Hi, we need a survey drone that takes off and lands vertically but flies on a wing. Survey firms have asked us for one because multicopters run out of battery halfway across a quarry and plain fixed-wing drones need a landing strip. I want the first ten with pilot customers this season, and about 24 a year after that. It will sell for around €25,000, so parts and labour should stay under €12,000 without the camera. There's no money for tooling that 24 aircraft can't pay back.

It has to carry 2 kg of payload. The usual one is our 380 g camera, 100 x 74 mm and 80 mm deep with its lens, on four M3 holes at 60 x 86 mm, looking straight down. Ready to fly without payload it should weigh 12 kg. I want 75 minutes in the air with the camera on, running on 12-cell packs (44.4 V) so our chargers fit. Total lift should be at least 1.4 times the full weight, for gusty days. The span must stay under 3 m to keep us in the European open category. No packed piece may be longer than 1.5 m, and one person should be able to put it together in a field without tools. It must survive a 1 m/s touchdown, work from -10 to 40 °C, and cope with dust and the odd shower. There must be a way to cut every motor from outside the aircraft.

For making it, we have a small workshop with manual and CNC machines and a paint booth. Local firms do sheet metal, machining, casting, moulding, 3D printing, tube work, wood, rubber, springs and plating. Motors, electronics and connectors come from the usual catalogues. Tell me early if any of these numbers fight each other.

# The design

**What the numbers ask for**

At the limits, 12 kg and 2 kg of payload make 14 kg. My parts come out heavier than that (see the check), so I size everything for 15.8 kg, or 155 N. The load cases are:
- full lift thrust
- a 4 g gust on the wing
- the tail at its greatest lift at 25 m/s: 0.167 m² x 383 Pa x 1.1 = 70 N, or 35 N a boom
- a 1 m/s touchdown

**Separate rotors for lifting and cruising**

A tail-sitter needs the fewest drives, but it hovers with its wing broadside to the wind. In a 10 m/s wind, 0.69 m² feels about 50 N, a third of the weight. Tilting rotors would save the 0.45 kg cruise drive, but a tilt joint that sticks in transition loses the aircraft. I use four fixed lift rotors and one pusher. The price is about 1.3 kg of lift drives carried idle in cruise.

The lift rotors sit under two booms, 880 mm apart and 924 mm fore and aft. Their middle is at y 579, close to the spar at 575. The battery goes ahead of the spar and the camera under it, to balance there. The boom spacing leaves about 40 mm in plan between the rear rotor discs and the pusher's. An inverted-V tail ties the booms together and needs two servos, where a plane with two fins needs three.

**Thrust and battery**

Each 18 inch propeller gives about 60 N at 8,000 rpm for 1.35 N m. The motor is rated at 1.2 N m and peaks at 1.7. Hover needs 39 N a rotor, so 1.35 x 39/60 = 0.88 N m, which it can hold.

In cruise at 22 m/s with a lift-to-drag ratio of 12, drag is 13 N. That takes about 410 W at the pusher's shaft, or 0.56 N m at 7,000 rpm against 0.8 rated. With the avionics the pack gives about 11.5 A. Three minutes of hover at 62 A take 3.1 Ah. Seventy-five minutes then need about 21 Ah with a fifth held back, so I choose a 24 Ah pack.

**Shells without moulds**

Moulded laminate would be lighter, but there are 25 different skins and each would need its own mould. Twenty-four aircraft a year don't pay for that, and the first ten would wait for it. I have the skins sintered in PA12, in lengths of about 400 mm or less, bonded on spigots, filled and painted. Walls are 0.9 mm on the outer wing and 1.4 mm on the pod. Closed rooms need openings for the powder, so ribs have windows and control surfaces have open ends.

Frames and battery tray are laser-cut plywood, and shelves are laser-cut 5052 sheet. Carbon tube would save weight too, but the boom tubes are pinned, drilled and clamped. Drawn 7075 takes that, costs little and carries heat away from the motors.

**A wing that slides on**

The 25 x 1 mm spar has a section modulus of 435 mm³. At 4 g the outer wing puts about 120 N m on it, or 276 MPa against a yield of about 500, before any relief from the wing's own weight. It slides about 200 mm into a 28 mm sleeve through the pod. A 10 mm pin sets the incidence, a thumb screw holds the wing, and a floating connector closes the circuits without taking flight load.

PA12 grows 0.087 mm per metre and kelvin more than aluminium. Over 30 K the 0.35 m outboard of the boom moves 0.9 mm. So the spar is fixed at the boom and slides further out, with 2 mm of room at its end.

**Keeping boom loads out of the plastic**

The tail can twist a boom about the spar with 35 N x 0.835 m = 29 N m, and a rear rotor with 28. Through the printed skin this would make the rotors rock. Instead a milled 7075 rib stands on the boom tube and passes the moment to a 32 x 1 mm torque tube, which sees at most 20 MPa of shear from it and twists at most 0.6 degrees. An arm at the wing root hands it to an arm on the sleeve by an 8 mm pin at 85 mm, with 344 N. Two M5 bolts hold each boom and clamp only metal.

The rear boom tube is 30 x 1.2 mm, since it carries rotor and tail. Ahead of the wing 22 x 1 mm is enough: 60 N x 0.37 m gives about 75 MPa at its pin hole, which the notch triples to 225, under half of yield. Motors bolt to 7075 mounts bonded and pinned in the tubes, and the printed boom shells only fair them.

**Control surfaces**

An aileron at 25 m/s needs roughly 383 Pa x 0.0185 m² x 0.05 m x 0.25 = 0.09 N m, and a ruddervator less. One servo type, rated at 0.6 N m with a peak of 1 N m, serves all four, through equal 15 mm arms.

**Landing legs as springs**

Each pair of legs is one bow of 25 x 4 mm 7075. On a level 1 m/s touchdown, with the rotors still carrying the weight, each leg takes 2 J, at about 150 N. The bolt hole is the weakest section and sees about 360 MPa, below yield for one landing; the hole's notch leaves fatigue open.

**Camera and wiring**

The camera hangs on four wire-rope isolators of 4 N/mm. With its cradle it rides at 31 Hz, well under the rotors' 107 Hz, and 2 kg sags 1.2 mm. It looks out through a glass pane in the belly hatch.

Battery leads run low along the port side as twisted pairs, to spare the compass on the pod's back. The lift motors' leads run inside the booms. A latching button on the port side opens the battery switch, which feeds all five drives.

**Building and servicing it**

Bulkheads, shelf and sleeve are bonded into one centre half, and the other half closes over them. Each wing is built outward on its spars and then gets its boom. Avionics go in through the hatches and come out the same way. With the tail off and the speed controllers' plate unscrewed from under the wing, a boom comes off after its two bolts and the plugs in its leads.

In the field the wings slide in with their booms. Two hand nuts then draw the tail on, one after the other, since each nut slides clear of its thread while the tail is pushed home.

**Check against the brief**

- 12 kg without payload: missed. Adding up the parts gives about 13.8 kg with leads. Printed skins and aluminium tubes are the cause. Carbon tubes would save only about 0.5 kg, so lighter skins matter more. The other 1.3 kg would need moulded skins, which your tooling budget rules out. Before I order any skins: would you accept 13.8 kg plus what the stronger bows below add, or pay for moulds?
- 2 kg payload: met in steady flight, with 5 N on each isolator against 7 allowed, but take-off is then 15.8 kg, not 14. A 1 m/s touchdown (4 x 150 N / 15.8 kg = 38 m/s²) adds at least 4.8 mm to the 1.2 mm sag and uses up the 6 mm stroke, so full payloads need longer-stroke isolators, sized with the stronger bows, before release.
- Camera: met, on its own hole pattern and 5.5 mm clear of the pane.
- Lift of 1.4 times the weight: met by calculation in short bursts, 240/155 = 1.55, since 1.35 N m is above the motors' rated torque. At 40 °C thinner air leaves about 1.42, too close for an estimated thrust, so that must be measured hot before release.
- 75 minutes: to be tested; about 87 worked out.
- 44.4 V packs: met.
- Span under 3 m: met, 2.71 m.
- Packed length 1.5 m: met, 1.35 m. A wing with its boom on is also 1.18 m wide.
- One person, no tools: no tools is met; one person is to be tested.
- 1 m/s touchdown: met by calculation for the legs in one landing on level ground, 360 MPa against about 500; their fatigue life is still to be worked out, and the printed belly above them is to be tested. Landing on one leg is missed: that leg could take up to 7.9 J, which doubles its stress to 720 MPa, past 7075's yield of about 500. Before release the bows need a stronger, heavier section, sized for repeated landings too, and a test on one leg, together with the belly, which stiffer bows load harder.
- -10 to 40 °C: the sliding joints have the room, at the spar ends 2 mm for at most 1; electronics and battery are to be tested.
- Dust and showers: to be tested. The top hatches are sealed, but the belly has open cooling slots and the motors are open to the air.
- Motor cut-off: met, but not safely: reaching the button means reaching between running rotors. Before release a flatter one must replace it near the port wing tip, about 0.6 m outboard of the discs, on a circuit that a bad contact in flight can't trip, and be tried before each flight in case such a contact has left it dead.
- €12,000: not costed; quotes for skins, machining and electronics must settle it before I order. Mould-free shells, plywood frames and stock tube serve it.
- 24 a year and ten this season: no part waits for a mould; delivery dates are still to be settled.

The other weak spot is boom stiffness. I estimate the first pitching mode at about 9 Hz with the wing root held, which has to be tested with the autopilot's gains.

The model doesn't have the stronger bows, the longer-stroke isolators or the new cut-off button yet: it still has the 25 x 4 mm bows and the latching button that is reached between the rotors.

design.py (build123d, millimetres) builds the pieces and their assembly, and ends with product, the parts list, where each made piece names the folder of its shop programs. Its other words: bodies: what moves as one, the first standing still; joins: how the copies of a body hold; joints: a tree, each at 0 in the pose drawn; loops: pins that close a linkage; cables: drawn only; order: each copy with the way it comes from, and how far; show: about six seconds of the product at work; carries: the load of its use; yearly: how many are made in a year; spec: the ratings, loads, sizes and flows of such a product; drives: what moves each axis; tools: tool points with their payload; balances: it walks, flies, swims or balances. Part 1 of 4:

FILE: design.py
"""VTOL survey aircraft: four lift rotors under two booms, one pusher, inverted-V tail.

x runs to the port (left) wing tip, y aft from the nose, z up from the floor.
Pod and wing pieces share that datum; boom pieces stand on the boom's own centre plane.
"""
import math
from bisect import bisect
from collections import namedtuple
from functools import cache

from build123d import *


# ---------------------------------------------------------------- outer form
GLUE, ELASTIC, SLIDE = 0.15, 0.5, 0.2  # bond lines of epoxy and of polyurethane, and the play of metal that slides in a print, a side

# Pod rows: y, half width, belly, back, widest line, fullness above and below (2 is an ellipse)
POD = [(0, 7, 224, 238, 231, 2, 2), (10, 17, 216, 250, 232, 2, 2.1), (30, 31, 204, 266, 233, 2.1, 2.3), (70, 51, 186, 287, 234, 2.2, 2.5),
       (130, 71, 169, 308, 236, 2.3, 2.6), (210, 87, 159, 326, 239, 2.4, 2.6), (310, 96, 154, 341, 242, 2.5, 2.6), (420, 98, 151, 349, 244, 2.6, 2.7),
       (540, 96, 151, 349, 245, 2.7, 2.8), (660, 89, 152, 342, 246, 2.7, 2.8), (740, 77, 157, 331, 248, 2.6, 2.7), (795, 60, 187, 318, 255, 2.4, 2.4),
       (835, 45, 214, 307, 262, 2.2, 2.2), (866, 34, 232, 300, 266, 2, 2)]
POD_WALL, NOSE_JOINT, CONE_JOINT, POD_END, POD_SPIGOT = 1.4, 402, 779, 866, 10

# Wing rows: x, leading edge, trailing edge, and how far the back and the underside swell into the pod
WING = [(30, 405, 772, 0.85, 3.1), (55, 407, 773, 0.95, 3), (75, 419, 773, 0.99, 2.6), (95, 437, 770, 1, 1.65), (125, 446, 768, 1, 1.13),
        (165, 450, 768, 1, 1.02), (215, 454, 768, 1, 1), (440, 472, 768, 1, 1), (700, 497, 768, 1, 1), (950, 535, 770, 1, 1), (1150, 586, 775, 1, 1),
        (1280, 649, 781, 1, 1), (1330, 694, 784, 1, 1), (1348, 728, 785, 1, 1), (1355, 760, 785, 1, 1)]
STUB_WALL = [(58, 2.2), (95, 2), (130, 1.3), (215, 1.2)]  # thicker where the fillet is steep
WING_Z, WING_THICK, WING_CAMBER, WING_RISE, EDGE = 305, 0.12, 0.03, 0.03, 1.2  # trailing edge's height; shares of the chord; trailing edge's thickness
WING_WALL, WING_ROOT, ROOT_GAP, WING_JOINTS, WING_TIP, WING_SPIGOT = 0.9, 215, 0.2, (570, 935, 1300), 1355, 8

# Boom rows: y, half width, underside, back, widest line, fullness above and below
BOOM = [(71, 3, 277, 282, 279.5, 2, 2), (75, 13, 271, 288, 279, 2, 2), (87, 25, 263.5, 293.5, 278.5, 2.2, 2.2), (117, 34, 259, 296, 278, 2.5, 2.5),
        (150, 31, 259.5, 295, 277, 2.4, 2.4), (190, 24, 262, 292, 276.5, 2.3, 2.3), (240, 19, 263.5, 290, 276.5, 2.3, 2.3), (300, 18.5, 263.5, 289.5, 276.5, 2.3, 2.3),
        (445, 18.5, 263, 289.5, 276.5, 2.3, 2.3), (462, 18.5, 262, 292, 276.5, 2.4, 2.3), (486, 18.5, 260.5, 301, 276.5, 3, 2.3), (580, 18.5, 260.5, 302, 276.5, 3.6, 2.3),
        (720, 18.5, 260.5, 301, 276.5, 3.2, 2.3), (760, 18.5, 260.5, 294.5, 277, 2.4, 2.3), (800, 18.5, 260.5, 293.5, 277, 2.3, 2.3), (900, 19, 260.5, 293.5, 277, 2.3, 2.3),
        (965, 25, 260.5, 293.5, 277, 2.3, 2.3), (1010, 32, 259.5, 295.5, 277, 2.4, 2.4), (1041, 34, 259, 296, 277.5, 2.5, 2.5), (1075, 30.5, 259.5, 295, 277, 2.4, 2.4),
        (1115, 21, 261, 293.5, 277, 2.2, 2.2), (1150, 15.6, 261.4, 292.6, 277, 2, 2)]
BOOM_X, BOOM_Z, BOOM_WALL, BOOM_JOINTS, PYLON_Z = 440, 277, 1.2, (71, 440, 800, 1150), 298
ROTOR_Y = (117, 1041)

# Tail: s runs up each panel from the boom. Rows: s, leading edge, thickness
TAIL_Z, TAIL_ANGLE, TAIL_PANEL, TAIL_TE, TAIL_WALL = BOOM_Z, 42.5, 384, 1550, 0.85
TAIL = [(1, 1318, 21), (14, 1340, 18.5), (25, 1352, 17), (40, 1359, 16.2), (60, 1362, 16)]
TAIL_POD = [(1298, 13.5), (1340, 14), (1420, 14), (1470, 12.5), (1510, 8.5), (1540, 3.5), (1551, 1.2)]  # y, radius
CROWN_R = (BOOM_X - TAIL_PANEL * math.cos(math.radians(TAIL_ANGLE))) / math.sin(math.radians(TAIL_ANGLE))
TAIL_FRAME = Location((-BOOM_X, 0, TAIL_Z), (0, -TAIL_ANGLE, 0))  # the right panel: x is s, z its outer normal

Foil = namedtuple("Foil", "le te z rise camber up down")


def between(rows, at):
    """The row at `at`, on curves that pass through the given rows and never overshoot them."""
    k = min(max(bisect([r[0] for r in rows], at) - 1, 0), len(rows) - 2)
    step = rows[k + 1][0] - rows[k][0]
    t = (at - rows[k][0]) / step

    def slope(j, i):
        sides = [((rows[n + 1][i] - rows[n][i]) / (rows[n + 1][0] - rows[n][0]), rows[n + 1][0] - rows[n][0]) for n in (j - 1, j) if 0 <= n < len(rows) - 1]
        (p, a), (q, b) = sides[0], sides[-1]
        return 3 * (a + b) / ((a + 2 * b) / p + (2 * a + b) / q) if p * q > 0 else 0

    return [(1 + 2 * t) * (1 - t) ** 2 * rows[k][i] + t * t * (3 - 2 * t) * rows[k + 1][i] + step * t * (1 - t) * ((1 - t) * slope(k, i) - t * slope(k + 1, i))
            for i in range(1, len(rows[0]))]


def stations(start, end, count, crowd=1.0):
    """Places from start to end; crowd over 1 sets them closer near the start."""
    return [start + (end - start) * (k / (count - 1)) ** crowd for k in range(count)]


def oval(rows, y, wall=0.0):
    """The row of a pod or boom at y, `wall` under its skin."""
    here, ahead, behind = between(rows, y), between(rows, y - 0.5), between(rows, y + 0.5)
    return [v + way * wall * math.hypot(1, b - a) for v, a, b, way in zip(here, ahead, behind, (-1, 1, -1, 0, 0, 0))]


def oval_points(row, count=28):
    """(x, z) round a section, from low on the port side."""
    half, belly, back, mid, above, below = row
    points = []
    for k in range(count):
        c, s = math.cos(turn := (k - 3) * math.tau / count), math.sin(turn)
        power, high = (above, back - mid) if s > 0 else (below, mid - belly)
        r = (abs(c) ** power + abs(s) ** power) ** (-1 / power)
        points.append((half * r * c, mid + high * r * s))
    return points


def skin_z(x, y, side=1):
    """Height of the pod's back (side 1) or belly (side -1) at x, y."""
    half, belly, back, mid, above, below = oval(POD, y)
    power, high = (above, back - mid) if side > 0 else (below, belly - mid)
    return mid + high * (1 - abs(x / half) ** power) ** (1 / power)


def oval_wire(row, y):
    points = [Vector(x, y, z) for x, z in oval_points(row)]
    return Wire([Edge.make_spline(points, periodic=True, parameters=list(range(len(points) + 1)))])


def hull(rows, places, wall=0.0):
    """A smooth body along y through a pod's or boom's rows."""
    return Solid.make_loft([oval_wire(oval(rows, y, wall), y) for y in places])


def foil_z(foil, y):
    """Underside and back of a four-digit aerofoil at y."""
    u = min(max((y - foil.le) / (foil.te - foil.le), 0), 1)
    depth = 2.969 * math.sqrt(u) - 1.26 * u - 3.516 * u ** 2 + 2.843 * u ** 3 - 1.036 * u ** 4
    mid = foil.z + foil.rise * (1 - u) + foil.camber * (1 - ((u - 0.4) / (0.4 if u < 0.4 else 0.6)) ** 2)
    return mid - foil.down * depth - EDGE / 2 * u, mid + foil.up * depth + EDGE / 2 * u


def foil_wire(foil, x, wall=0.0):
    """The aerofoil's outline at x, `wall` under its skin; an inner one ends where the two skins meet."""
    end = foil.te
    while wall and foil_z(foil, end)[1] - foil_z(foil, end)[0] < 2 * wall + 1:
        end -= 0.1

    def point(t):
        y = foil.le + (end - foil.le) * t * t
        return Vector(x, y, foil_z(foil, y)[t > 0])

    points = [point(t) + (point(t + 1e-4) - point(t - 1e-4)).cross(Vector(1, 0, 0)).normalized() * wall for t in stations(-1, 1, 21)]
    return Wire([Edge.make_spline(points, parameters=list(range(21))), Edge.make_line(points[-1], points[0])])


def wing_foil(x):
    le, te, up, down = between(WING, x)
    chord = te - le
    return Foil(le, te, WING_Z, WING_RISE * chord, WING_CAMBER * chord, up * WING_THICK * chord / 2, down * WING_THICK * chord / 2)


def tail_foil(s):
    le, thick = between(TAIL, min(s, TAIL[-1][0]))
    return Foil(le, TAIL_TE, 0, 0, 0, thick / 2, thick / 2)


def blade(foil_at, places, wall=0.0):
    """A smooth body along x through a wing's or tail's aerofoils."""
    return Solid.make_loft([foil_wire(foil_at(x), x, wall) for x in places])


def box(x0, x1, y0, y1, z0, z1):
    return Solid.make_box(abs(x1 - x0), abs(y1 - y0), abs(z1 - z0), Plane((min(x0, x1), min(y0, y1), min(z0, z1))))


def rod(start, end, d):
    way = Vector(end) - Vector(start)
    return Solid.make_cylinder(d / 2, way.length, Plane(start, z_dir=way))


def post(x, y, z0, z1, d):
    return rod((x, y, z0), (x, y, z1), d)


def tail_pod(wall=0.0):
    """The spindle at a tail panel's root, about the y axis."""
    points = [Vector(0, y, wall - r) for y, r in TAIL_POD if r > 4 * wall]
    front, back = Vector(0, points[0].Y, 0), Vector(0, points[-1].Y, 0)
    outline = Wire([Edge.make_line(front, points[0]), Edge.make_spline(points), Edge.make_line(points[-1], back), Edge.make_line(back, front)])
    return Solid.revolve(Face(outline), 360, Axis.Y)


def crown(wall=0.0, short=0.0):
    """The tail's crown in the right panel's frame, `short` degrees less at each end."""
    axis = Axis((TAIL_PANEL, 0, -CROWN_R), (0, 1, 0))
    return Solid.revolve(Face(foil_wire(tail_foil(TAIL_PANEL), TAIL_PANEL, wall)).rotate(axis, short), 2 * (TAIL_ANGLE - short), axis)


# ---------------------------------------------------------------- sizes of the pieces
# The rear edge's hollow; three half widths; side 1 is on top; the frame's reach under the skin, and its depth; the gap between hatch and ledge
Hatch = namedtuple("Hatch", "y0 y1 bow front middle rear corner side screws frame gap")
# Soft foam tape under the two top hatches, squeezed 28% by 0.04 N a millimetre; from and to, inside the edge
SEAL_T, SEAL_GAP, SEAL_BAND = 3, 2.15, (1, 4)
BATTERY_HATCH = Hatch(108, 393, 22, 46, 66, 68, 18, 1, [(0, 359)], (4, 4.8), SEAL_GAP)
AVIONICS_HATCH = Hatch(482, 690, 0, 38, 39, 36, 18, 1, [(side * x, y) for side in (1, -1) for x, y in ((18, 492), (29, 538), (29, 586), (29, 634), (18, 680))], (4, 4.8), SEAL_GAP)
BELLY_HATCH = Hatch(482, 688, 0, 68, 68, 62, 16, -1, [(x, y) for x in (35, -35) for y in (490, 680)], (7, 6), 0.03)  # its gap drains the pod
HATCH_WALL, HATCH_GAP, LEDGE, HEAD_SINK, HATCH_PAD = 1.0, 0.5, 6, 2, 1.6
# The battery hatch has one screw, so a skirt and cross ribs keep it flat on its seal, and its tongue is drawn up against a catch without play
SKIRT_T, SKIRT_DEPTH, SKIRT_GAP, SKIRT_END, HATCH_RIBS, HATCH_RIB_DEPTH = 1.2, 21, 1, 362, (135, 200, 268), 13
HATCH_BEAM, HATCH_SPINE = (343, 2, 315), (8.5, 359)  # the beam that takes the screw's pull to both skirts: y, thickness, lower edge; two spines beside the screw: x, end
CATCH_HALF, CATCH_LAP, CATCH_DEPTH, CATCH_SLOPE, CATCH_LEAD = 12, 5, 6.5, 1 / 3, (2, 1.2)  # the lead-in ramp's length and drop
CLIP_POCKET = (7.4, 1.6)  # room under the battery hatch for the clip that keeps its screw captive
AIR_INLET, BELLY_STUD = (45, 240, 270, 7), (27, 203, 5)  # slots for the cooling air: x, from, to, width; two small studs ahead of them: x, y, radius
PITOT_Z, PITOT_D, PITOT_REACH = 231, 6, 82
EYE = Plane((0, 33, 202), x_dir=(1, 0, 0), z_dir=(0, -1, -1.3))  # the nose camera's seat
PUCK_Y, PUCK_Z, PUCK_D, PUCK_LEAD_Y = 412, 350, 68, 428
LEG_Y, LEG_TOP, LEG_W, LEG_T, LEG_SLOPE = (337, 723), 157, 25, 4, 60
LEG_R = 5 * LEG_T  # the legs are the landing springs, and 7075-T6 bends no tighter
LEG_KNEE, LEG_TOE, LEG_TOE_R, FOOT_HOLE = 64, 189, 10, (171, 5)
LEG_BREAK = 0.3  # the legs' cut edges are broken all round, for the hand and the paint
# Each pair of legs is one bow, which rocks on two rubber pads and is bolted through the belly to a backing plate
LEG_BOLT_X, LEG_PAD, LEG_PAD_GAP, LEG_PLATE, LEG_PLATE_Z, CLINCH_HOLE = 35, (16, 22, 2), 1.7, (88, 16), 166.5, 5.4
LEG_WEB = [(-2, 140), (95, 140), (95, 240), (72, 240), (62, 200), (42, 178), (-2, 178)]  # (x, z) of the webs that take the rear legs' load up the pod's side
WHIP, ROD_AERIAL = (158, 602, 296), (-128, 664, 294)  # aerial sockets under the wing stubs
SWITCH_AT = (98, 444, 244)

PLY, SHEET, STANDOFF = 4, 1.5, 4.5
BULKHEAD_Y = (416, 470, 698)
TRAY_Y, TRAY_Z, TRAY_HALF, TRAY_RIBS, STRAP_Y, STRAP_W = 220, 174, 52, (236, 327, 347), (298, 361), 20
BATTERY, BATTERY_Y = (80, 190, 125), 366
STOP, STOP_TENONS, STOP_Y = (72, 10), (18, 16), BATTERY_Y - BATTERY[1] / 2  # tenons: x, width
# Two foam pads on the main bulkhead press the pack against the stop; packs 188 to 193 long squeeze them 8 to 50%. Width, height, thickness; x, z
BATTERY_PAD, BATTERY_PAD_AT = (16, 40, 12), (31, 200)
# Plug, switch and leads lie low along the port side, far from the compass
MAIN_PLUG, MAIN_SOCKET, PLUG_WEB_T = (58, 235, 196), (12, 26), 3  # on a web in the nose; the socket's width and height
POWER_SWITCH, POWER_SWITCH_AT = (20, 60, 15), (56, 348)  # on a tab of the tray
SHELF_Z, SHELF_HALF, SHELF_TAB, SHELF_FLANGE, SHELF_R = 262, 72, 64, 13, 1.5
BOARD_Y, BOARD_SIZE, BOARD_CORNER, BOARD_HOLES, BOARD_HOLE, BOARD_T = 554, (92, 112), 3, (82, 102), 3.2, 1.6
VOLTS, PEAK_AMPS = 44.4, {"battery": 185, "left wing": 76, "right wing": 76, "pusher": 29}
# Power board's screw terminals (plus, minus) and plugs, from its middle; the outlets' loops run against the battery's, so their fields cancel
BOARD_TERMINALS = {"battery": ((-9, -33), (9, -33)), "left wing": ((26, -33), (26, -19)), "right wing": ((-26, -19), (-26, -33)), "pusher": ((8, -18.5), (-8, -18.5))}
BOARD_PLUGS = {"autopilot": (1, 50), "servos": (-15, 50), "payload": (-28, 50), "lights": (-37, 30), "radio": (-37, 17.5), "avionics feed": (-38, -6)}
PLUG_PITCH = {"XH": 2.5, "PH": 2}  # JST series: the lights have a PH plug and the other outlets XH, so no lead fits a socket of another voltage
ELEMENT_ROWS, ELEMENT_PITCH, ELEMENT_HOLE = 5, 2.54, 1.475  # the square of pins of the battery's press-fit terminals, M6 and 250 A
TERMINAL_H, LUG_REACH = 10, 22  # a ring lug reaches so far from its screw, and its lead runs straight to there
PILOT_Y, PILOT_HOLES, RECEIVER_X, RADIO_Y, ESC_Y, UNIT_HOLES = 642, (36, 54), -33, 627, 658, 74
# The cradle hangs on four wire-rope isolators of 4 N/mm: 31 Hz with the camera, a third of the rotors' speed; 2 kg sag 1.2 of their 6 mm stroke
CAMERA_Y, CAMERA_HOLES, DAMPERS, DAMPER_H, DAMPER_BAR = 560, (60, 86), (106, 70), 18, (12, 8, 5)
LENS_WINDOW, PANE, PANE_Z = 62, (72, 2), 155
PUSHER_Z, FIREWALL_D, FIREWALL_T, FIREWALL_PCD = 266, 67, 4, 58
FIREWALL_VENTS = (47, 13)  # circle and size; the cooling air leaves by three, and the upper one takes the motor's leads in a grommet

# PA12 grows 0.087 mm a metre and kelvin more than aluminium, so each spar is bonded at one station only and slides in its other collars:
# the main spar at the boom rib, the tip spar at x 876, the sleeve at the pod's walls and the tail spar at its root
SPAR_Y, SPAR_Z, SPAR, SPAR_X, SLEEVE = 575, 319, (25, 1), (11, 798), (28, 1.4)
TIP_SPAR_Y, TIP_SPAR_Z, TIP_SPAR, TIP_SPAR_X, SPAR_END_ROOM = 604, 316, (12, 1), (650, 1126), 2
RIB_T, RIB_RIM, WING_RIBS = 1.2, 3.5, (258, 508, 660, 730, 792, 876, 1025, 1120, 1210)
# Stringers keep the upper skin from buckling up to 4 g: y, and from and to along the span
STRINGER_T, STRINGER_H = 0.9, 6.5
STRINGERS = [(497, 215, 509), (530, 434, 793), (557, 215, 935), (593, 215, 1121), (625, 215, 1121), (657, 215, 1121)]
# A boom's pitching moment stays in metal: boom rib, torque tube and spar, wing arm, pin, stub arm, sleeve
TORQUE_TUBE, HUB_L, HUB_GAP, LEAD_IN = (32, 1), 13, 0.1, 0.5  # the tube is bonded on a hub at each end, and the spar in both hubs
HUB_D, HUB_BORE = TORQUE_TUBE[0] - 2 * TORQUE_TUBE[1] - 2 * HUB_GAP, SPAR[0] + 2 * HUB_GAP
ARM_L, ARM_T, ARM_H, ARM_SINK, ARM_WINDOW = 85, 3, 16, 1, (17, 13, 3)  # from spar to pin; each arm lies sunk in its root face, free to move along the span; the tongue's window
ARM_EYE, ARM_PIN, ARM_PIN_GRIP, ARM_PIN_PLAY = 14, (8, 30), 16, 0.03
RIB_WEB, RIB_UNDER, RIB_FILLET, RIB_POST = (5.5, 8), 302.5, 4.5, (11, 10)  # boom rib: its web from and to, outboard of the boom's axis, and its lower edge; a bolt post's width and length
HARD_RIB_T, CABLE_PORT, RIB_PORT = 1.5, (636.5, 322, 7), 10  # the printed rib to which the web is bonded; y, z and size of its way for the aileron's and the light's leads; the web's hole for their grommet
RIB_LAND = 40  # round the spar the web lies on a land, which is its fixed point and sets the elastic bond line
PLUG_WAY = (598, 660, 12.5)  # from, to and width of the opening in the boom's seat: the phase plugs pass it on edge
PIN_Y, PIN_Z, PIN_D, PIN_L = 704, 311.5, 10, 56
BUSH_D, BUSH_BORE, BUSH_L = 12, 10.1, 24  # the pin's bush in the stub
LOCK_X, LOCK_Y, LOCK_SEAT, TONGUE = 204, 531, 337.5, (21, 14, 314, 324)  # tongue: length, width, underside, top
ROOT_WINDOWS = ((490, 520), (598, 678))  # for the powder and for the leads
TONGUE_PLAY, TONGUE_LEAD = 0.5, 1.5
ROOT_PLUG_Y, ROOT_PLUG_Z, ROOT_PLUG = 640, 316, (14, 44, 14)
ROOT_EARS, EAR, EAR_SINK, ROOT_FLOAT = 56, (66, 10, 2), 2.8, 0.6  # pitch of the connector's screws; its flange; the socket floats so that spar and pin take all load
BOOM_BOLTS, BOLT_HOLE, WASHER = [(530, 331, 50), (690, 316, 35)], 5.5, (5.3, 10, 1)  # y, seat under the washer, length; each bolt clamps rib post, tube and anchor, and no plastic
LEAD_SLOT, LINER_T = (604, 650, 11), 1  # from, to and width of the way from wing to boom; its liner's wall
COOLER_AT, COOLER, COOLER_HOLES, ESC_PITCH = (335, 641, 304), (124, 86), (116, 78), 35
LIGHT_AT, LIGHT_DOME = (1262, 654, 304), 9

# Each surface hangs on four pinned hinge points, bonded into round sockets that open into the hollow, so powder and spare epoxy get out
Surface = namedtuple("Surface", "x0 x1 y z horn travel hinges droop")  # its ends, hinge line, horn's place, degrees each way, hinges' places and their slope aft
AILERON = Surface(765, 1135, 722, 310.5, 850, 20, (780, 862, 985, 1110), 6)
RUDDER = Surface(62, 370, 1510, 0, 158, 25, (75, 170, 262, 357), 0)
HINGE_D, HINGE_REACH, KNUCKLE, HINGE_GAP, END_GAP = 3, 18, (5, 3, 3.6), 0.5, 1  # knuckle: width, reach to its shoulder, depth
LINK, CRANK, ROD_D, ROD_R, ROD_OFF, ROD_LEG = 65, 15, 2, 3, 4.5, 9  # arm, pushrod and horn form a parallelogram
ROD_BORE, HORN_T, HORN_ROOT = ROD_D + 0.03, 2, (4, 14, -1.3)  # reamed in arm and horn: a quarter of a degree of play in all; the root's from, to and top
COVER_X, COVER_HALF, COVER_Z, COVER_T = (-46, 16), 28, -6.2, 1.5
COVER_SCREWS = [(x, y) for x in (COVER_X[0] + 3.5, COVER_X[1] - 3.5) for y in (3.5 - COVER_HALF, COVER_HALF - 3.5)]
SERVO_LUGS = [(-38.5, -7), (-18, 12)]
TAIL_SPAR_Y, TAIL_SPAR, TAIL_SPAR_S, TAIL_RIBS = 1400, (10, 1), (22, 404), (32, 100, 200, 285)
CROWN_WEBS = (TAIL_SPAR_Y, 1455)

# The boom tube carries the rear rotor and the tail; a thinner front tube is pinned and bonded into it by a reducer
BOOM_TUBE, BOOM_TUBE_Y, FRONT_TUBE, FRONT_TUBE_Y, TAIL_TUBE, TAIL_TUBE_Y = (30, 1.2), (480, 1000), (22, 1), (160, 520), (28, 1), (1082, 1232)
REDUCER_FLANGE, REDUCER_LAND, REDUCER_PIN = 1.5, 8, (3, 5, 4)  # pin: size, length, and place from the boom tube's end
ANCHOR_L, ANCHOR_DUCT, ANCHOR_BREAK = 14, (17, 4), 0.3  # a tapped plug in the tube under each bolt; the leads' way through it, how far that lies under the axis, and its broken edges
DUCT_LINER, DUCT_LINER_LIP = (ANCHOR_DUCT[0] - 2 * GLUE, 0.8), 1  # keeps the leads off the anchor, and stands out at each end
DECK_GAP, FOOT_PLAY = 0.3, 0.5  # between the centre shell and the wing's seat, and round the rib's feet
MOTOR_Z, MOTOR_WELL, PLATE_D, PLATE_T, PLATE_Z = 277, 59, 36, 3, 294.5
# Each lift motor sits on a metal mount, pinned and bonded in the boom tube; the rear one carries the tail tube too, so the shells only fair them
MOUNT_D, REAR_MOUNT_D, MOUNT_PLUG, MOUNT_BORE, MOUNT_DUCT, MOUNT_PIN = 28, BOOM_TUBE[0], 35, 14, 10, (3, 4, 12)  # pin: size, length, and place from the tube's end
MOUNT_SEAT, MOUNT_SPOT, MOUNT_TOP = MOTOR_Z - BOOM_Z, 7, 9  # heights over the tube's axis: the motor's seat, the plate's posts, the front mount's back
MOUNT_GAP, POST_D, SPOT_D = (30, 36), 5.8, 6  # room for the motor from its axis: plain side, lead side
PEG_AT, PEG, SHELL_KEY = (14.3, 273.5), (3.9, 5), (1.7, 6)  # x, z; size and length of the pegs that line up the front shell; thickness and height of the rear shell's keys
PEG_SLOT = 4.9  # the tube centres both shells and the pegs only clock them, so they enter slots of this length across the boom
ADAPTER_D, ADAPTER_H, HUB_PITCH, HUB_T, PIN_DEPTH, KEY_HOLE, KEY_HOLE_Z = 22, 23, 12, 6, 7, 5, 16
Motor = namedtuple("Motor", "d length pcd screw shaft bearing")  # bearing: outside, width
LIFT_MOTOR, PUSHER_MOTOR = Motor(56, 34, 25, 3, 6, (15, 5)), Motor(50, 50, 30, 4, 8, (19, 6))
# Blade rows: radius, chord, pitch angle, thickness
LIFT_BLADE = [(9, 15, 2, 3.4), (20, 21, 12, 3.8), (40, 35, 22, 3.4), (65, 42, 19, 3), (120, 35, 12, 2.2), (180, 24, 8, 1.4), (215, 15, 7, 0.9), (228.5, 6, 6, 0.5)]
PUSHER_BLADE = [(9, 18, 12, 7), (25, 22, 32, 6), (55, 30, 33, 4.5), (100, 30, 22, 3), (150, 21, 15, 1.8), (180, 13, 13, 1), (190, 5, 12, 0.5)]
PUSHER_HUB, WAVE_T = 12, 0.5  # two pins drive each lift propeller, and a wave washer keeps its screw tight

# Turned pieces: (radius, z) round their section; a third size is the radius of the arc that ends there, positive if it turns clockwise
PROP_SCREW = [(0, 14), (1.5, 14), (2, 13.5), (2, 0), (7, 0), (7, -1.5), (2.5, -1.5), (2.5, -8.8), (8, -8.8), (8, -11), (0, -11)]
HATCH_SCREW = [(0, -8), (1.1, -8), (1.5, -7.6), (1.5, 0), (2.8, 0), (2.8, 14), (0, 14)]
CLIP_GROOVE = (2.3, -2.4, -1.7)  # for a DIN 6799 clip: the screw lifts the hatch as it is undone, and is then its handle
SPAR_NOSE = [(6, -8), (8, -8), (SPAR[0] / 2, -0.5), (SPAR[0] / 2, 0), (11.4, 0), (11.4, 8), (10, 8), (10, 0)]  # leads the spar into its sleeve
PIN_BUSH = [(BUSH_BORE / 2, -BUSH_L), (BUSH_D / 2, -BUSH_L), (BUSH_D / 2, 0), (BUSH_BORE / 2 + 0.5, 0), (BUSH_BORE / 2, -1)]
PITOT_BUSH = [(3.05, 14), (4, 14), (4.6, 7), (6.8, 0), (4.9, 0), (4.9, -12), (3.05, -12)]
SPINNER = [(0, 36), (1.5, 36), (11, 10, 41), (11, 0), (0, 0)]
SPINNER_THREAD, SPINNER_HOLE = 16, (3, 26)  # depth of M8; tommy hole and its height
SPINNER_SPOT = (5, 6)  # a spot face at each end of the tommy hole: its size, and its floor from the axis
COUPLING_Y, COUPLING_THREAD = TAIL_TUBE_Y[1], (28, 1.5)  # z runs aft from the tail tube's end
COUPLING_SLEEVE = [(10.5, -28), (12.4, -28), (12.9, -27.5), (12.9, 0), (14, 0), (14, 17), (13, 18), (12, 18), (10.5, 10)]
COUPLING_SPIGOT = [(9, -20), (9.6, -20), (10.45, -17), (10.45, 9.73), (12, 18), (12, 19), (12.9, 19), (12.9, 27), (10.9, 27), (10.9, 95), (10.4, 95.5), (9, 95.5)]
COUPLING_NUT = [(14.2, 0), (15.2, 0), (17.5, 5, -7), (17.5, 31), (13.2, 42, -17), (13.2, 54), (11, 54), (11, 27), (13.2, 27), (13.2, 22), (14.2, 22), (14.2, 18), (14, 18), (14, 8), (14.2, 8)]
NUT_THREAD = (8, 18)  # the nut slides 12 back on its spigot, clear of these 10 of thread, so the tail goes home before either nut is turned
NUT_RIBS, NUT_GROOVE = (7, 13, 19, 25), (2, 0.8)  # where each groove starts; width and depth
LOCK_RING, LOCK_GROOVE = (21.5, 1.5), (12.1, 30, 32)  # an O-ring in the nut, squeezed a fifth, keeps it from shaking loose; groove: radius, from, to
TAIL_CONTACT, TAIL_RINGS = -23.5, (0, 3.5, -7)  # spring pins meet concentric rings face to face: they need no key and take no side load


def grid(pitch, x=0.0, y=0.0):
    """The four corners of a hole pattern about x, y."""
    return [(x + i * pitch[0] / 2, y + j * pitch[1] / 2) for i in (1, -1) for j in (-1, 1)]


def circle(pcd, count=4, start=45):
    return [(pcd / 2 * math.cos(a := math.radians(start + k * 360 / count)), pcd / 2 * math.sin(a)) for k in range(count)]


def along_x(x0, x1, y, z, d):
    return rod((x0, y, z), (x1, y, z), d)


def along_y(x, y0, y1, z, d):
    return rod((x, y0, z), (x, y1, z), d)


def prism_x(x0, x1, corners):
    """A (y, z) outline drawn out from x0 to x1."""
    return Solid.extrude(Face(Wire.make_polygon([(x0, y, z) for y, z in corners])), (x1 - x0, 0, 0))


def slot(x, y0, y1, width, z0, z1):
    """An upright slot along y, with round ends."""
    return box(x - width / 2, x + width / 2, y0 + width / 2, y1 - width / 2, z0, z1).fuse(*[post(x, y, z0, z1, width) for y in (y0 + width / 2, y1 - width / 2)])


def mirrored(shape):
    with BuildPart() as part:
        add(shape.mirror(Plane.YZ))
    return part.part


def turned(section):
    with BuildPart() as part:
        with BuildSketch(Plane.XZ):
            with BuildLine():
                for start, end in zip(section, [*section[1:], section[0]]):
                    RadiusArc(start[:2], end[:2], end[2]) if len(end) > 2 else Line(start[:2], end)
            make_face()
        revolve(axis=Axis.Z)
    return part.part


def tube(size, length):
    with BuildPart() as part:
        with BuildSketch():
            Circle(size[0] / 2)
            Circle(size[0] / 2 - size[1], mode=Mode.SUBTRACT)
        extrude(amount=length)
    return part.part


# ---------------------------------------------------------------- pod
NOSE_PLACES, CENTRE_PLACES, CONE_PLACES = stations(0, NOSE_JOINT, 22, 1.7), stations(NOSE_JOINT, CONE_JOINT, 30), stations(CONE_JOINT, POD_END, 7)
NOSE_TURN = 45  # the nose lies across the printer's room


@cache
def under_hatch(front, wall):
    """The pod `wall` under its skin, as far as the front hatch or the two centre hatches reach."""
    return hull(POD, stations(90, 404, 16) if front else stations(466, 704, 11), wall)


def hatch_prism(hatch, grow):
    """A hatch's outline, `grow` larger all round, drawn up or down through the skin."""
    y0, y1, front, middle, rear = hatch.y0 - grow, hatch.y1 + grow, hatch.front + grow, hatch.middle + grow, hatch.rear + grow
    with BuildSketch(Plane.XY.offset(240 + 25 * hatch.side)) as outline:
        with BuildLine():
            Line((-front, y0), (front, y0))
            ThreePointArc((-rear, y1), (0, y1 - hatch.bow), (rear, y1)) if hatch.bow else Line((-rear, y1), (rear, y1))
            for side in (1, -1):
                ThreePointArc((side * front, y0), (side * middle, (y0 + y1) / 2), (side * rear, y1))
        make_face()
        fillet(outline.vertices(), hatch.corner + grow)
    return Solid.extrude(outline.sketch.face(), (0, 0, 110 * hatch.side))


def hatch_seats(hatch):
    """Where each of a hatch's screw heads bears."""
    return [(x, y, round(skin_z(x, y, hatch.side) - hatch.side * HEAD_SINK, 1)) for x, y in hatch.screws]


def hatch_frame(hatch):
    """What stays of the pod's room round a hatch (ledge and lugs), and what is then cut (recess, opening, insert holes)."""
    front, up, seats = hatch is BATTERY_HATCH, hatch.side, hatch_seats(hatch)
    lugs = [post(x, y, z - up * 9, z + up * 8, 13) for x, y, z in seats]
    lugs += [box(x - 5, x + 5, y, hatch.y1 - hatch.bow, z - 4, z + 10) for x, y, z in seats if front]
    ledge = hatch_prism(hatch, hatch.frame[0]) - under_hatch(front, hatch.frame[1])
    cuts = [hatch_prism(hatch, -LEDGE).cut(*lugs), hatch_prism(hatch, 0) - under_hatch(front, HATCH_WALL + hatch.gap)]
    cuts += [post(x, y, z - up * HATCH_PAD, z + up * 8, 10.6) + post(x, y, z - up * 10, z, 4) for x, y, z in seats]
    cuts += [post(x, y, z - HATCH_PAD - CLIP_POCKET[1], z, CLIP_POCKET[0]) for x, y, z in seats if front]
    return [ledge, *lugs], cuts


def hatch_panel(hatch):
    front, up, seats = hatch is BATTERY_HATCH, hatch.side, hatch_seats(hatch)
    with BuildPart() as part:
        add(under_hatch(front, 0) & hatch_prism(hatch, -HATCH_GAP))
        add(under_hatch(front, HATCH_WALL).cut(*[post(x, y, z - up * HATCH_PAD, z + up * 8, 10) for x, y, z in seats]), mode=Mode.SUBTRACT)
        add([post(x, y, z, z + up * 8, 6.4) + post(x, y, z - up * 5, z + up, 3.4) for x, y, z in seats], mode=Mode.SUBTRACT)
    return part.part


def hatch_seal(hatch):
    front, floor = hatch is BATTERY_HATCH, HATCH_WALL + hatch.gap
    with BuildPart() as part:
        add(under_hatch(front, floor - SEAL_T) & (hatch_prism(hatch, -SEAL_BAND[0]) - hatch_prism(hatch, -SEAL_BAND[1])))
        add(under_hatch(front, floor), mode=Mode.SUBTRACT)
    return part.part


def catch_profile(*corners):
    """(y, z) at the battery hatch's catch, from (how far aft of the ledge's edge, how far above the catch's face)."""
    y = BATTERY_HATCH.y0 + LEDGE
    return [(y + aft, round(skin_z(0, y)) - CATCH_DEPTH + CATCH_SLOPE * aft + up) for aft, up in corners]


def make_battery_hatch():
    hatch, (ramp, drop), root = BATTERY_HATCH, CATCH_LEAD, SKIRT_GAP + SKIRT_T / 2
    outer, inner = (hatch_prism(hatch, -LEDGE - SKIRT_GAP - wall) for wall in (0, SKIRT_T))
    skin, (beam, thick, under), (spine, end) = under_hatch(True, HATCH_WALL / 2), HATCH_BEAM, HATCH_SPINE
    with BuildPart() as part:
        add(hatch_panel(hatch))
        add((skin & ((outer - inner) & box(-80, 80, hatch.y0, SKIRT_END, 260, 380))) - under_hatch(True, SKIRT_DEPTH))
        for y in HATCH_RIBS:
            add((skin & (hatch_prism(hatch, -LEDGE - root) & box(-80, 80, y - SKIRT_T / 2, y + SKIRT_T / 2, 260, 380))) - under_hatch(True, HATCH_RIB_DEPTH))
        add(skin & (hatch_prism(hatch, -LEDGE - root) & box(-80, 80, beam, beam + thick, under, 380)))
        for x in (spine, -spine):
            add((skin & box(x - thick / 2, x + thick / 2, HATCH_RIBS[-1], end, 260, 380)) - under_hatch(True, HATCH_RIB_DEPTH))
        add((skin & box(-spine, spine, beam + thick / 2, end + 4, 260, 380)) - under_hatch(True, HATCH_WALL + HATCH_PAD) - post(*hatch.screws[0], 260, 380, 8))
        add(prism_x(-CATCH_HALF, CATCH_HALF, catch_profile((root, 0), (ramp - CATCH_LAP, 0), (-CATCH_LAP, -drop), (-CATCH_LAP, -2.5), (root, -4))))
    return part.part


def make_avionics_hatch():
    return hatch_panel(AVIONICS_HATCH)


def make_belly_hatch():
    with BuildPart() as part:
        add(hatch_panel(BELLY_HATCH))
        add(post(0, CAMERA_Y, 140, PANE_Z + 1.5, PANE[0] + 4) & under_hatch(False, HATCH_WALL / 2))  # the pane's seat
        add([post(0, CAMERA_Y, 140, 170, LENS_WINDOW), post(0, CAMERA_Y, PANE_Z, 170, PANE[0] + 1)], mode=Mode.SUBTRACT)
    return part.part


def leg_pad(y):
    """The port half of the block under a bow's backing plate; the recess in which the bow lies, its bolt hole, and the plate's way across the seam."""
    seat = LEG_TOP + LEG_PAD_GAP
    pad = box(0, 46, y - 11, y + 11, seat, LEG_PLATE_Z)
    return pad, [box(-1, 80, y - LEG_W / 2 - 0.3, y + LEG_W / 2 + 0.3, LEG_TOP - 12, seat), post(LEG_BOLT_X, y, LEG_TOP, LEG_PLATE_Z + 1, 5),
                 box(-1, 5, y - LEG_PLATE[1] / 2 - 0.5, y + LEG_PLATE[1] / 2 + 0.5, LEG_PLATE_Z, LEG_PLATE_Z + 15)]


def pod_spigot(joint, way):
    """The straight spigot that reaches into the centre shells from a joint, its bore, and its socket."""
    return [Solid.extrude(Face(oval_wire(oval(POD, joint, wall), joint - way * back)), (0, way * (POD_SPIGOT + back + past), 0))
            for wall, back, past in ((POD_WALL + 0.4 + GLUE, 1, 0), (2 * POD_WALL + 0.5, 2.5, 1), (POD_WALL + 0.4, 1, 2))]


def make_nose_shell():
    keep, cuts = hatch_frame(BATTERY_HATCH)
    pad, pad_cuts = leg_pad(LEG_Y[0])
    spigot, bore, _ = pod_spigot(NOSE_JOINT, 1)
    keep += [box(-70, 70, y - 1, y + 1, 140, TRAY_Z) for y in TRAY_RIBS]
    keep += [box(-70, 70, LEG_Y[0] - 15, LEG_Y[0] + 15, 140, LEG_TOP + LEG_PAD_GAP + POD_WALL), box(-14, 14, 62, 86, 170, 200)]  # belly doubler; the airspeed sensor's bed
    keep += [rod(EYE.origin + EYE.z_dir * 9, EYE.origin - EYE.z_dir * 7, 23)]
    (plug_x, plug_y, plug_z), (wide, high), edge = MAIN_PLUG, MAIN_SOCKET, TRAY_HALF + 1
    top, inboard = plug_z + high / 2 + 7, plug_x - wide / 2 - 6
    keep += [box(inboard, 100, plug_y, plug_y + PLUG_WEB_T, TRAY_Z + PLY + 1, top), box(edge, 100, plug_y, plug_y + PLUG_WEB_T, 140, top),  # the battery socket's web, and its gusset
             Solid.extrude(Face(Wire.make_polygon([(inboard, plug_y + 1, top), (100, plug_y + 1, top), (100, plug_y + 36, top)])), (0, 0, -1.5))]
    stud_x, stud_y, stud_r = BELLY_STUD
    with BuildPart() as shell:
        add(hull(POD, NOSE_PLACES))
        add(spigot)
        add([Pos(side * stud_x, stud_y, skin_z(stud_x, stud_y, -1) + stud_r - 2) * Solid.make_sphere(stud_r) for side in (1, -1)])
        add(hull(POD, stations(12, NOSE_JOINT - 2, 20, 1.5), POD_WALL).cut(*keep), mode=Mode.SUBTRACT)
        for cut in (bore, *cuts):
            add(cut, mode=Mode.SUBTRACT)
        add([pad, pad.mirror(Plane.YZ), prism_x(-CATCH_HALF - 1, CATCH_HALF + 1, catch_profile((-0.2, 0), (-LEDGE - 1, 0), (-LEDGE - 1, 2.3), (-0.2, 2.3)))])
        add(box(plug_x - wide / 2 - GLUE, plug_x + wide / 2 + GLUE, plug_y - 1, plug_y + PLUG_WEB_T + 1, plug_z - high / 2 - GLUE, plug_z + high / 2 + GLUE), mode=Mode.SUBTRACT)
        add(pad_cuts + [cut.mirror(Plane.YZ) for cut in pad_cuts], mode=Mode.SUBTRACT)
        add([slot(side * AIR_INLET[0], *AIR_INLET[1:], 140, TRAY_Z - 2) for side in (1, -1)], mode=Mode.SUBTRACT)
        add(along_y(0, -1, 14, PITOT_Z, 10), mode=Mode.SUBTRACT)
        add(rod(EYE.origin, EYE.origin + EYE.z_dir * 12, 19.4) + rod(EYE.origin + EYE.z_dir, EYE.origin - EYE.z_dir * 12, 14.3), mode=Mode.SUBTRACT)
    with BuildPart() as part:
        add(Rot(Z=NOSE_TURN) * shell.part)
    return part.part


def windows(foil, x0, x1, spans):
    """Lightening holes through a rib, one for each (from, to) along the chord."""
    holes = []
    for y0, y1 in spans:
        edges = [(y, *foil_z(foil, y)) for y in stations(y0, y1, 3)]
        rim = min(RIB_RIM, min(high - low for _, low, high in edges) / 3.5)
        if y1 - y0 > 14:
            holes.append(prism_x(x0, x1, [(y, low + rim) for y, low, _ in edges] + [(y, high - rim) for y, _, high in edges[::-1]]))
    return holes


def wing_windows(x, x0, x1):
    foil = wing_foil(x)
    spans = [(foil.le + 16, 556 if x < SPAR_X[1] + 10 else 592), (616 if x > TIP_SPAR_X[0] else 594, 694)] if x < TIP_SPAR_X[1] + 10 else [(foil.le + 14, 722)]
    return windows(foil, x0, x1, spans)


def wing_rib(x):
    return box(x, x + RIB_T, 400, 800, 270, 350).cut(*wing_windows(x, x - 1, x + RIB_T + 1))


def root_plug_box(x0, x1, grow, size=ROOT_PLUG[1:]):
    long, high = size
    return box(x0, x1, ROOT_PLUG_Y - long / 2 - grow, ROOT_PLUG_Y + long / 2 + grow, ROOT_PLUG_Z - high / 2 - grow, ROOT_PLUG_Z + high / 2 + grow)


EAR_Y, EAR_SEAT = (ROOT_PLUG_Y - ROOT_EARS / 2, ROOT_PLUG_Y + ROOT_EARS / 2), EAR_SINK + EAR[2]


def root_plug_pocket(face, way, play, seat, hole):
    """The boss behind a root face for half of the connector, and its pocket, the seat of its flange and its screw holes."""
    boss = [root_plug_box(face - way * 5, face + way * (seat + 6), play + 1.5, size) for size in (ROOT_PLUG[1:], EAR[:2])]
    return boss, [root_plug_box(face - way, face + way * 20, play), root_plug_box(face - way, face + way * seat, play, EAR[:2]), *[along_x(face, face + way * 12, y, ROOT_PLUG_Z, hole) for y in EAR_Y]]


def tongue_box(x1, play):
    long, wide, under, top = TONGUE
    return box(WING_ROOT - long - 2 * play, x1, LOCK_Y - wide / 2 - play, LOCK_Y + wide / 2 + play, under - play, top + play * 0.4)


def arm_outline(grow=0.0):
    """An arm's plate, `grow` larger all round: the spar is at the origin and the pin on +x."""
    hub, eye = TORQUE_TUBE[0] / 2 + grow, ARM_EYE / 2 + grow
    sine = (hub - eye) / ARM_L
    x, y = sine, math.sqrt(1 - sine ** 2)
    with BuildSketch() as outline:
        with BuildLine():
            ThreePointArc((hub * x, hub * y), (-hub, 0), (hub * x, -hub * y))
            ThreePointArc((ARM_L + eye * x, -eye * y), (ARM_L + eye, 0), (ARM_L + eye * x, eye * y))
            for side in (1, -1):
                Line((hub * x, side * hub * y), (ARM_L + eye * x, side * eye * y))
        make_face()
    return outline.sketch


def arm_place(x, way):
    """An arm that points forward from the spar, with its face at x and its hub toward `way` along the span."""
    return Plane((x, SPAR_Y, SPAR_Z), x_dir=(0, -1, 0), z_dir=(way, 0, 0)).location


def arm_pocket(face, way):
    """The boss behind a root face for an arm, and the pocket in which the arm slides."""
    def room(grow, past):
        shapes = [Solid.extrude(arm_outline(grow).face().translate((0, 0, -1)), (0, 0, 1 + 2 * ARM_SINK + ARM_T + past)),
                  *[post(x, 0, 1, 2 * ARM_SINK + ARM_H + past, d + 2 * grow) for x, d in ((0, TORQUE_TUBE[0]), (ARM_L, ARM_EYE))]]
        return arm_place(face, way) * shapes[0].fuse(*shapes[1:]).clean()

    return room(SLIDE + 1.4, 1.4), [room(SLIDE, 0), along_x(face, face + way * (ARM_H + 5), SPAR_Y - ARM_L, SPAR_Z, 6)]


def aerial_boss(x, y, z):
    """The boss for an aerial's socket, and its hole."""
    return post(x, y, z, z + 10, 13), post(x, y, z - 1, z + 11, 6.6)

@cache
def centre_shell():
    """The port half of the pod's middle, with its wing stub."""
    keep, cuts = (a + b for a, b in zip(hatch_frame(AVIONICS_HATCH), hatch_frame(BELLY_HATCH)))
    pad, pad_cuts = leg_pad(LEG_Y[1])
    boss, boss_hole = aerial_boss(*WHIP)
    socket_boss, socket_cuts = root_plug_pocket(WING_ROOT, -1, ROOT_FLOAT, EAR_SEAT + 0.2, 4)
    arm_boss, arm_cuts = arm_pocket(WING_ROOT, -1)
    for y0, y1 in ((BULKHEAD_Y[0] + 6, BULKHEAD_Y[1] - 2), (BULKHEAD_Y[2] + 6, CONE_JOINT - 13)):  # bonding flanges
        keep += [box(-2, 2, y0, y1, skin_z(0, y1) - 8, 360), box(-2, 2, y0, y1, 140, skin_z(0, y1, -1) + 7)]
    frame = BULKHEAD_Y[2] + PLY + GLUE  # the front web is bonded to the rear bulkhead
    keep += [box(-70, 70, frame, LEG_Y[1] + 15, 140, LEG_TOP + LEG_PAD_GAP + POD_WALL), box(-2, 46, frame, LEG_Y[1], 140, LEG_PLATE_Z)]
    keep += [Solid.extrude(Face(Wire.make_polygon([(x, y, z) for x, z in LEG_WEB])), (0, 2, 0)) for y in (frame, LEG_Y[1] + 9.5)]
    body = hull(POD, CENTRE_PLACES)
    root_rib = body.cut(*[slot(0, y0, y1, 22, 50, 110).rotate(Axis.Y, 90).translate((0, 0, 314)) for y0, y1 in ROOT_WINDOWS])  # the pod's wall runs on through the wing's root
    stub_keep = [root_rib, along_x(50, 102, SPAR_Y, SPAR_Z, 33), along_x(188, 199, SPAR_Y, SPAR_Z, 33), arm_boss, along_x(WING_ROOT - BUSH_L - 2, 220, PIN_Y, PIN_Z, BUSH_D + 5.5),
                 box(190, 220, LOCK_Y - 9.5, LOCK_Y + 9.5, TONGUE[2] - 2.5, 350), *socket_boss]
    with BuildPart() as part:
        add(body & box(0, 300, 300, 900, 100, 400))
        add(blade(wing_foil, stations(WING[0][0], WING_ROOT, 17, 1.3)))
        add(hull(POD, stations(NOSE_JOINT + POD_SPIGOT, CONE_JOINT - POD_SPIGOT, 30), POD_WALL).cut(*keep), mode=Mode.SUBTRACT)
        add([pod_spigot(NOSE_JOINT, 1)[2], pod_spigot(CONE_JOINT, -1)[2]], mode=Mode.SUBTRACT)
        add(Solid.make_loft([foil_wire(wing_foil(x), x, *between(STUB_WALL, x)) for x in stations(58, WING_ROOT - 2, 14, 1.3)]).cut(*stub_keep), mode=Mode.SUBTRACT)
        for cut in cuts:
            add(cut, mode=Mode.SUBTRACT)
        add([pad, boss, box(0, 13, NOSE_JOINT + 1, PUCK_LEAD_Y + 8, PUCK_Z - 2, PUCK_Z)])
        add([*pad_cuts, boss_hole, post(0, PUCK_LEAD_Y, 330, 360, 9)], mode=Mode.SUBTRACT)
        add([along_x(40, 120, SPAR_Y, SPAR_Z, SLEEVE[0] + 2 * GLUE), along_x(180, WING_ROOT, SPAR_Y, SPAR_Z, SLEEVE[0] + 2 * SLIDE), *arm_cuts,
             along_x(180, 220, PIN_Y, PIN_Z, PIN_D + 0.8), along_x(WING_ROOT - BUSH_L, 220, PIN_Y, PIN_Z, BUSH_D + 0.2),
             tongue_box(220, TONGUE_PLAY), *socket_cuts, post(LOCK_X, LOCK_Y, 320, 345, 4.5), post(LOCK_X, LOCK_Y, LOCK_SEAT, 345, 9)], mode=Mode.SUBTRACT)
    return part.part


def make_left_centre_shell():
    x, y, z = SWITCH_AT
    with BuildPart() as part:
        add(centre_shell())
        add(along_x(x - 3, x + 0.5, y, z, 20))
        add(along_x(x - 5, x + 5, y, z, 8.3), mode=Mode.SUBTRACT)
    return part.part


def make_right_centre_shell():
    boss, hole = aerial_boss(*ROD_AERIAL)
    with BuildPart() as part:
        add(centre_shell().mirror(Plane.YZ))
        add(boss)
        add(hole, mode=Mode.SUBTRACT)
    return part.part


def make_tail_cone():
    spigot, bore, _ = pod_spigot(CONE_JOINT, -1)
    screws = [(x, PUSHER_Z + z) for x, z in circle(FIREWALL_PCD)]
    with BuildPart() as part:
        add(hull(POD, CONE_PLACES))
        add(spigot)
        add(hull(POD, stations(CONE_JOINT + 2, POD_END - 2, 7), POD_WALL).cut(*[along_y(x * 1.04, POD_END - 8, POD_END, PUSHER_Z + z * 1.04, 12) for x, z in circle(FIREWALL_PCD)]), mode=Mode.SUBTRACT)
        add(bore, mode=Mode.SUBTRACT)
        add([along_y(0, POD_END - 4, POD_END + 1, PUSHER_Z, 47), *[along_y(x, POD_END - 9, POD_END + 1, z, 4) for x, z in screws]], mode=Mode.SUBTRACT)
        add([along_y(x, POD_END - 4, POD_END + 1, PUSHER_Z + z, FIREWALL_VENTS[1] + 3.5) for x, z in circle(FIREWALL_VENTS[0], 4, 0)], mode=Mode.SUBTRACT)
    return part.part


def make_firewall():
    with BuildPart() as part:
        with BuildSketch():
            Circle(FIREWALL_D / 2)
            for places, d in (([(0, 0)], 12), (circle(PUSHER_MOTOR.pcd), 4.5), (circle(FIREWALL_PCD), 3.4), (circle(FIREWALL_VENTS[0], 4, 0), FIREWALL_VENTS[1])):
                with Locations(*places):
                    Circle(d / 2, mode=Mode.SUBTRACT)
        extrude(amount=FIREWALL_T)
    return part.part


def bulkhead(y, openings):
    """A frame that fills the pod from y aft; openings are (x, lowest z, width, height, corner)."""
    front, back = oval(POD, y, POD_WALL + 0.12), oval(POD, y + PLY, POD_WALL + 0.12)
    with BuildPart() as part:
        with BuildSketch():
            with BuildLine():
                points = oval_points(min(front, back, key=lambda row: row[2] - row[1]))
                Spline(*points, periodic=True)
            make_face()
            for x, z, width, height, corner in openings:
                with Locations((x, z + height / 2)):
                    RectangleRounded(width, height, corner, mode=Mode.SUBTRACT)
        extrude(amount=PLY)
    return part.part


def make_front_bulkhead():
    return bulkhead(BULKHEAD_Y[0], [(0, TRAY_Z, 2 * TRAY_HALF - 14, 146, 3), (-68, 215, 22, 70, 10), (68, 225, 22, 60, 10), (62, 180, 22, 36, 10)])


def make_main_bulkhead():
    return bulkhead(BULKHEAD_Y[1], [(0, SHELF_Z, 2 * SHELF_TAB + 6, 52, 3), (0, TRAY_Z, 46, 72, 3), (58, 186, 38, 60, 12), (-58, 186, 38, 60, 12), (0, 320, 18, 9, 4)])


def make_rear_bulkhead():
    return bulkhead(BULKHEAD_Y[2], [(0, SHELF_Z, 2 * SHELF_TAB + 6, 34, 3), (0, 192, 116, 56, 24), (0, 304, 56, 20, 8)])


def make_battery_tray():
    half, neck = TRAY_HALF, TRAY_HALF - 10
    right = [(half - 8, TRAY_Y), (half, TRAY_Y + 30), (half, NOSE_JOINT - 10), (neck, NOSE_JOINT), (neck, BULKHEAD_Y[1]), (20, BULKHEAD_Y[1]), (20, BULKHEAD_Y[1] + PLY)]
    with BuildPart() as part:
        with BuildSketch():
            Polygon(*right, *[(-x, y) for x, y in right[::-1]], align=None)
            with Locations(POWER_SWITCH_AT):
                RectangleRounded(POWER_SWITCH[0] + 2, POWER_SWITCH[1] + 6, 3)
            with Locations(*[(side * (BATTERY[0] / 2 + 1), y) for side in (1, -1) for y in STRAP_Y]):
                RectangleRounded(5, STRAP_W + 3, 1.5, mode=Mode.SUBTRACT)
            with Locations((0, 243), (0, 440)):
                RectangleRounded(50, 32, 10, mode=Mode.SUBTRACT)
            with Locations(*[(side * STOP_TENONS[0], STOP_Y - PLY / 2) for side in (1, -1)]):
                Rectangle(STOP_TENONS[1] + 0.2, PLY + 0.2, mode=Mode.SUBTRACT)
        extrude(amount=PLY)
    return part.part


def make_battery_stop():
    with BuildPart() as part:
        with BuildSketch() as outline:
            Rectangle(*STOP, align=(Align.CENTER, Align.MIN))
            fillet(outline.vertices().group_by(Axis.Y)[-1], 3)
            with Locations(*[(side * STOP_TENONS[0], 0) for side in (1, -1)]):
                Rectangle(STOP_TENONS[1], PLY - 0.2, align=(Align.CENTER, Align.MAX))
        extrude(amount=PLY)
    return part.part


BOARD_STUDS, PILOT_STUDS = grid(BOARD_HOLES, 0, BOARD_Y), grid(PILOT_HOLES, 0, PILOT_Y)
UNIT_STUDS, DAMPER_SCREWS = grid((UNIT_HOLES, ESC_Y - RADIO_Y), 0, (ESC_Y + RADIO_Y) / 2), grid(DAMPERS, 0, CAMERA_Y)
SHELF_STUDS, COOLER_STUDS = BOARD_STUDS + PILOT_STUDS + UNIT_STUDS, grid((UNIT_HOLES, ESC_PITCH))
SHELF_Y, SHELF_FLAT = (BULKHEAD_Y[1] + PLY + GLUE, BULKHEAD_Y[2] - GLUE), SHELF_HALF - SHELF_R - SHEET
LEAD_WINDOW, BATTERY_WINDOW = (55, 645, 16, 56), (0, 490, 44, 30)  # x, y, width, length


def shelf_plan(half):
    """The shelf's deck; the power board hangs under the cross-shaped window, through which its parts and leads rise."""
    y0, y1 = SHELF_Y
    x, y, width, length = LEAD_WINDOW
    with BuildSketch() as plan:
        with Locations((0, (y0 + y1) / 2)):
            Rectangle(2 * half, y1 - y0)
            Rectangle(2 * SHELF_TAB, BULKHEAD_Y[2] + PLY - BULKHEAD_Y[1])
        for places, d in ((SHELF_STUDS, 4.2), (DAMPER_SCREWS, 3.4)):
            with Locations(*places):
                Circle(d / 2, mode=Mode.SUBTRACT)
        with Locations((0, BOARD_Y)):
            RectangleRounded(BOARD_SIZE[0] - 6, BOARD_SIZE[1] - 28, 4, mode=Mode.SUBTRACT)
            RectangleRounded(BOARD_SIZE[0] - 24, BOARD_SIZE[1] - 2, 2, mode=Mode.SUBTRACT)
        with Locations((x, y), (-x, y)):
            RectangleRounded(width, length, 6, mode=Mode.SUBTRACT)
        with Locations(BATTERY_WINDOW[:2]):
            RectangleRounded(*BATTERY_WINDOW[2:], 4, mode=Mode.SUBTRACT)
    return plan.sketch


def make_avionics_shelf():
    y0, y1 = SHELF_Y
    deck, outer = shelf_plan(SHELF_FLAT), SHELF_R + SHEET
    with BuildPart() as part:
        extrude(deck, amount=SHEET)
        with BuildSketch(Plane.XZ.offset(-y1)):
            with Locations((SHELF_FLAT, -SHELF_R)):
                Circle(outer)
                Circle(SHELF_R, mode=Mode.SUBTRACT)
                Rectangle(outer, outer, align=Align.MIN, mode=Mode.INTERSECT)
            with Locations((SHELF_HALF, -SHELF_R)):
                Rectangle(SHEET, SHELF_FLANGE - outer, align=Align.MAX)
            mirror(about=Plane.YZ)
        extrude(amount=y1 - y0)
    return part.part


def make_camera_cradle():
    with BuildPart() as part:
        with BuildSketch():
            RectangleRounded(DAMPERS[0] + 12, CAMERA_HOLES[1] + 13, 8)
            RectangleRounded(76, 50, 14, mode=Mode.SUBTRACT)
            for places, d in ((grid(CAMERA_HOLES), 4.2), (grid(DAMPERS), 3.4)):
                with Locations(*places):
                    Circle(d / 2, mode=Mode.SUBTRACT)
        extrude(amount=SHEET)
    return part.part


def make_power_board():
    with BuildPart() as part:
        with BuildSketch():
            RectangleRounded(*BOARD_SIZE, BOARD_CORNER)
            with Locations(*grid(BOARD_HOLES)):
                Circle(BOARD_HOLE / 2, mode=Mode.SUBTRACT)
            with Locations(*BOARD_TERMINALS["battery"]), GridLocations(ELEMENT_PITCH, ELEMENT_PITCH, ELEMENT_ROWS, ELEMENT_ROWS):
                Circle(ELEMENT_HOLE / 2, mode=Mode.SUBTRACT)
        extrude(amount=BOARD_T)
    return part.part


LEG_ANKLE = LEG_KNEE + (LEG_TOP - LEG_T) / math.tan(math.radians(LEG_SLOPE))


def make_leg():
    """A pair of legs: one bow from foot to foot."""
    shift = LEG_T / 2 * math.tan(math.radians(LEG_SLOPE / 2))
    corners = [((LEG_KNEE + shift, LEG_TOP), LEG_R + LEG_T), ((LEG_ANKLE + shift, LEG_T), LEG_R), ((LEG_ANKLE - shift, 0), LEG_R + LEG_T), ((LEG_KNEE - shift, LEG_TOP - LEG_T), LEG_R)]
    with BuildPart() as part:
        with BuildSketch(Plane.XZ) as side:
            Polygon((0, LEG_TOP - LEG_T), corners[3][0], corners[2][0], (LEG_TOE, 0), (LEG_TOE, LEG_T), corners[1][0], corners[0][0], (0, LEG_TOP), align=None)
            for at, radius in corners:
                fillet(side.vertices().sort_by_distance(at)[0], radius)
        extrude(amount=LEG_W / 2, both=True)
        fillet(part.edges().filter_by(Axis.Z).group_by(Axis.X)[-1], LEG_TOE_R)
        rim = part.faces().filter_by(lambda face: abs(face.center().Y) > 1) + part.faces().sort_by(Axis.X)[-1:]
        chamfer(rim.edges().filter_by(Axis.Z, reverse=True), LEG_BREAK)
        add([post(FOOT_HOLE[0], 0, -1, 10, FOOT_HOLE[1]), post(LEG_BOLT_X, 0, LEG_TOP - 10, LEG_TOP + 1, 4.5)], mode=Mode.SUBTRACT)
        mirror(about=Plane.YZ)
    return part.part


def make_leg_pad():
    with BuildPart() as part:
        with BuildSketch():
            RectangleRounded(*LEG_PAD[:2], 2)
            Circle(2.25, mode=Mode.SUBTRACT)
        extrude(amount=LEG_PAD[2])
    return part.part


def make_leg_plate():
    with BuildPart() as part:
        with BuildSketch():
            RectangleRounded(*LEG_PLATE, 3)
            with Locations((LEG_BOLT_X, 0), (-LEG_BOLT_X, 0)):
                Circle(CLINCH_HOLE / 2, mode=Mode.SUBTRACT)
        extrude(amount=SHEET)
    return part.part


def make_pitot_bush():
    return turned(PITOT_BUSH)


def make_hatch_screw():
    d, z0, z1 = CLIP_GROOVE
    with BuildPart() as part:
        add(turned(HATCH_SCREW))
        with BuildSketch(Plane.XZ):
            with Locations((d / 2, z0)):
                Rectangle(1, z1 - z0, align=Align.MIN)
        revolve(axis=Axis.Z, mode=Mode.SUBTRACT)
    return part.part


def make_spinner():
    spot, floor = SPINNER_SPOT
    with BuildPart() as part:
        add(turned(SPINNER))
        add([along_x(side * floor, side * 12, 0, SPINNER_HOLE[1], spot) for side in (1, -1)], mode=Mode.SUBTRACT)
        add([post(0, 0, -1, SPINNER_THREAD, 8), post(0, 0, 0, SPINNER_THREAD + 3, 6.8), along_x(-12, 12, 0, SPINNER_HOLE[1], SPINNER_HOLE[0])], mode=Mode.SUBTRACT)
    return part.part


# ---------------------------------------------------------------- control surfaces and their linkage
def notch(surface, grow=0.0):
    """The room that a surface takes out of its panel."""
    return box(surface.x0 - END_GAP - grow, surface.x1 + END_GAP + grow, surface.y - HINGE_GAP - grow, surface.y + 120, surface.z - 30, surface.z + 30)


def hinge_place(surface, x):
    return Pos(x, surface.y, surface.z) * Rot(X=-surface.droop)
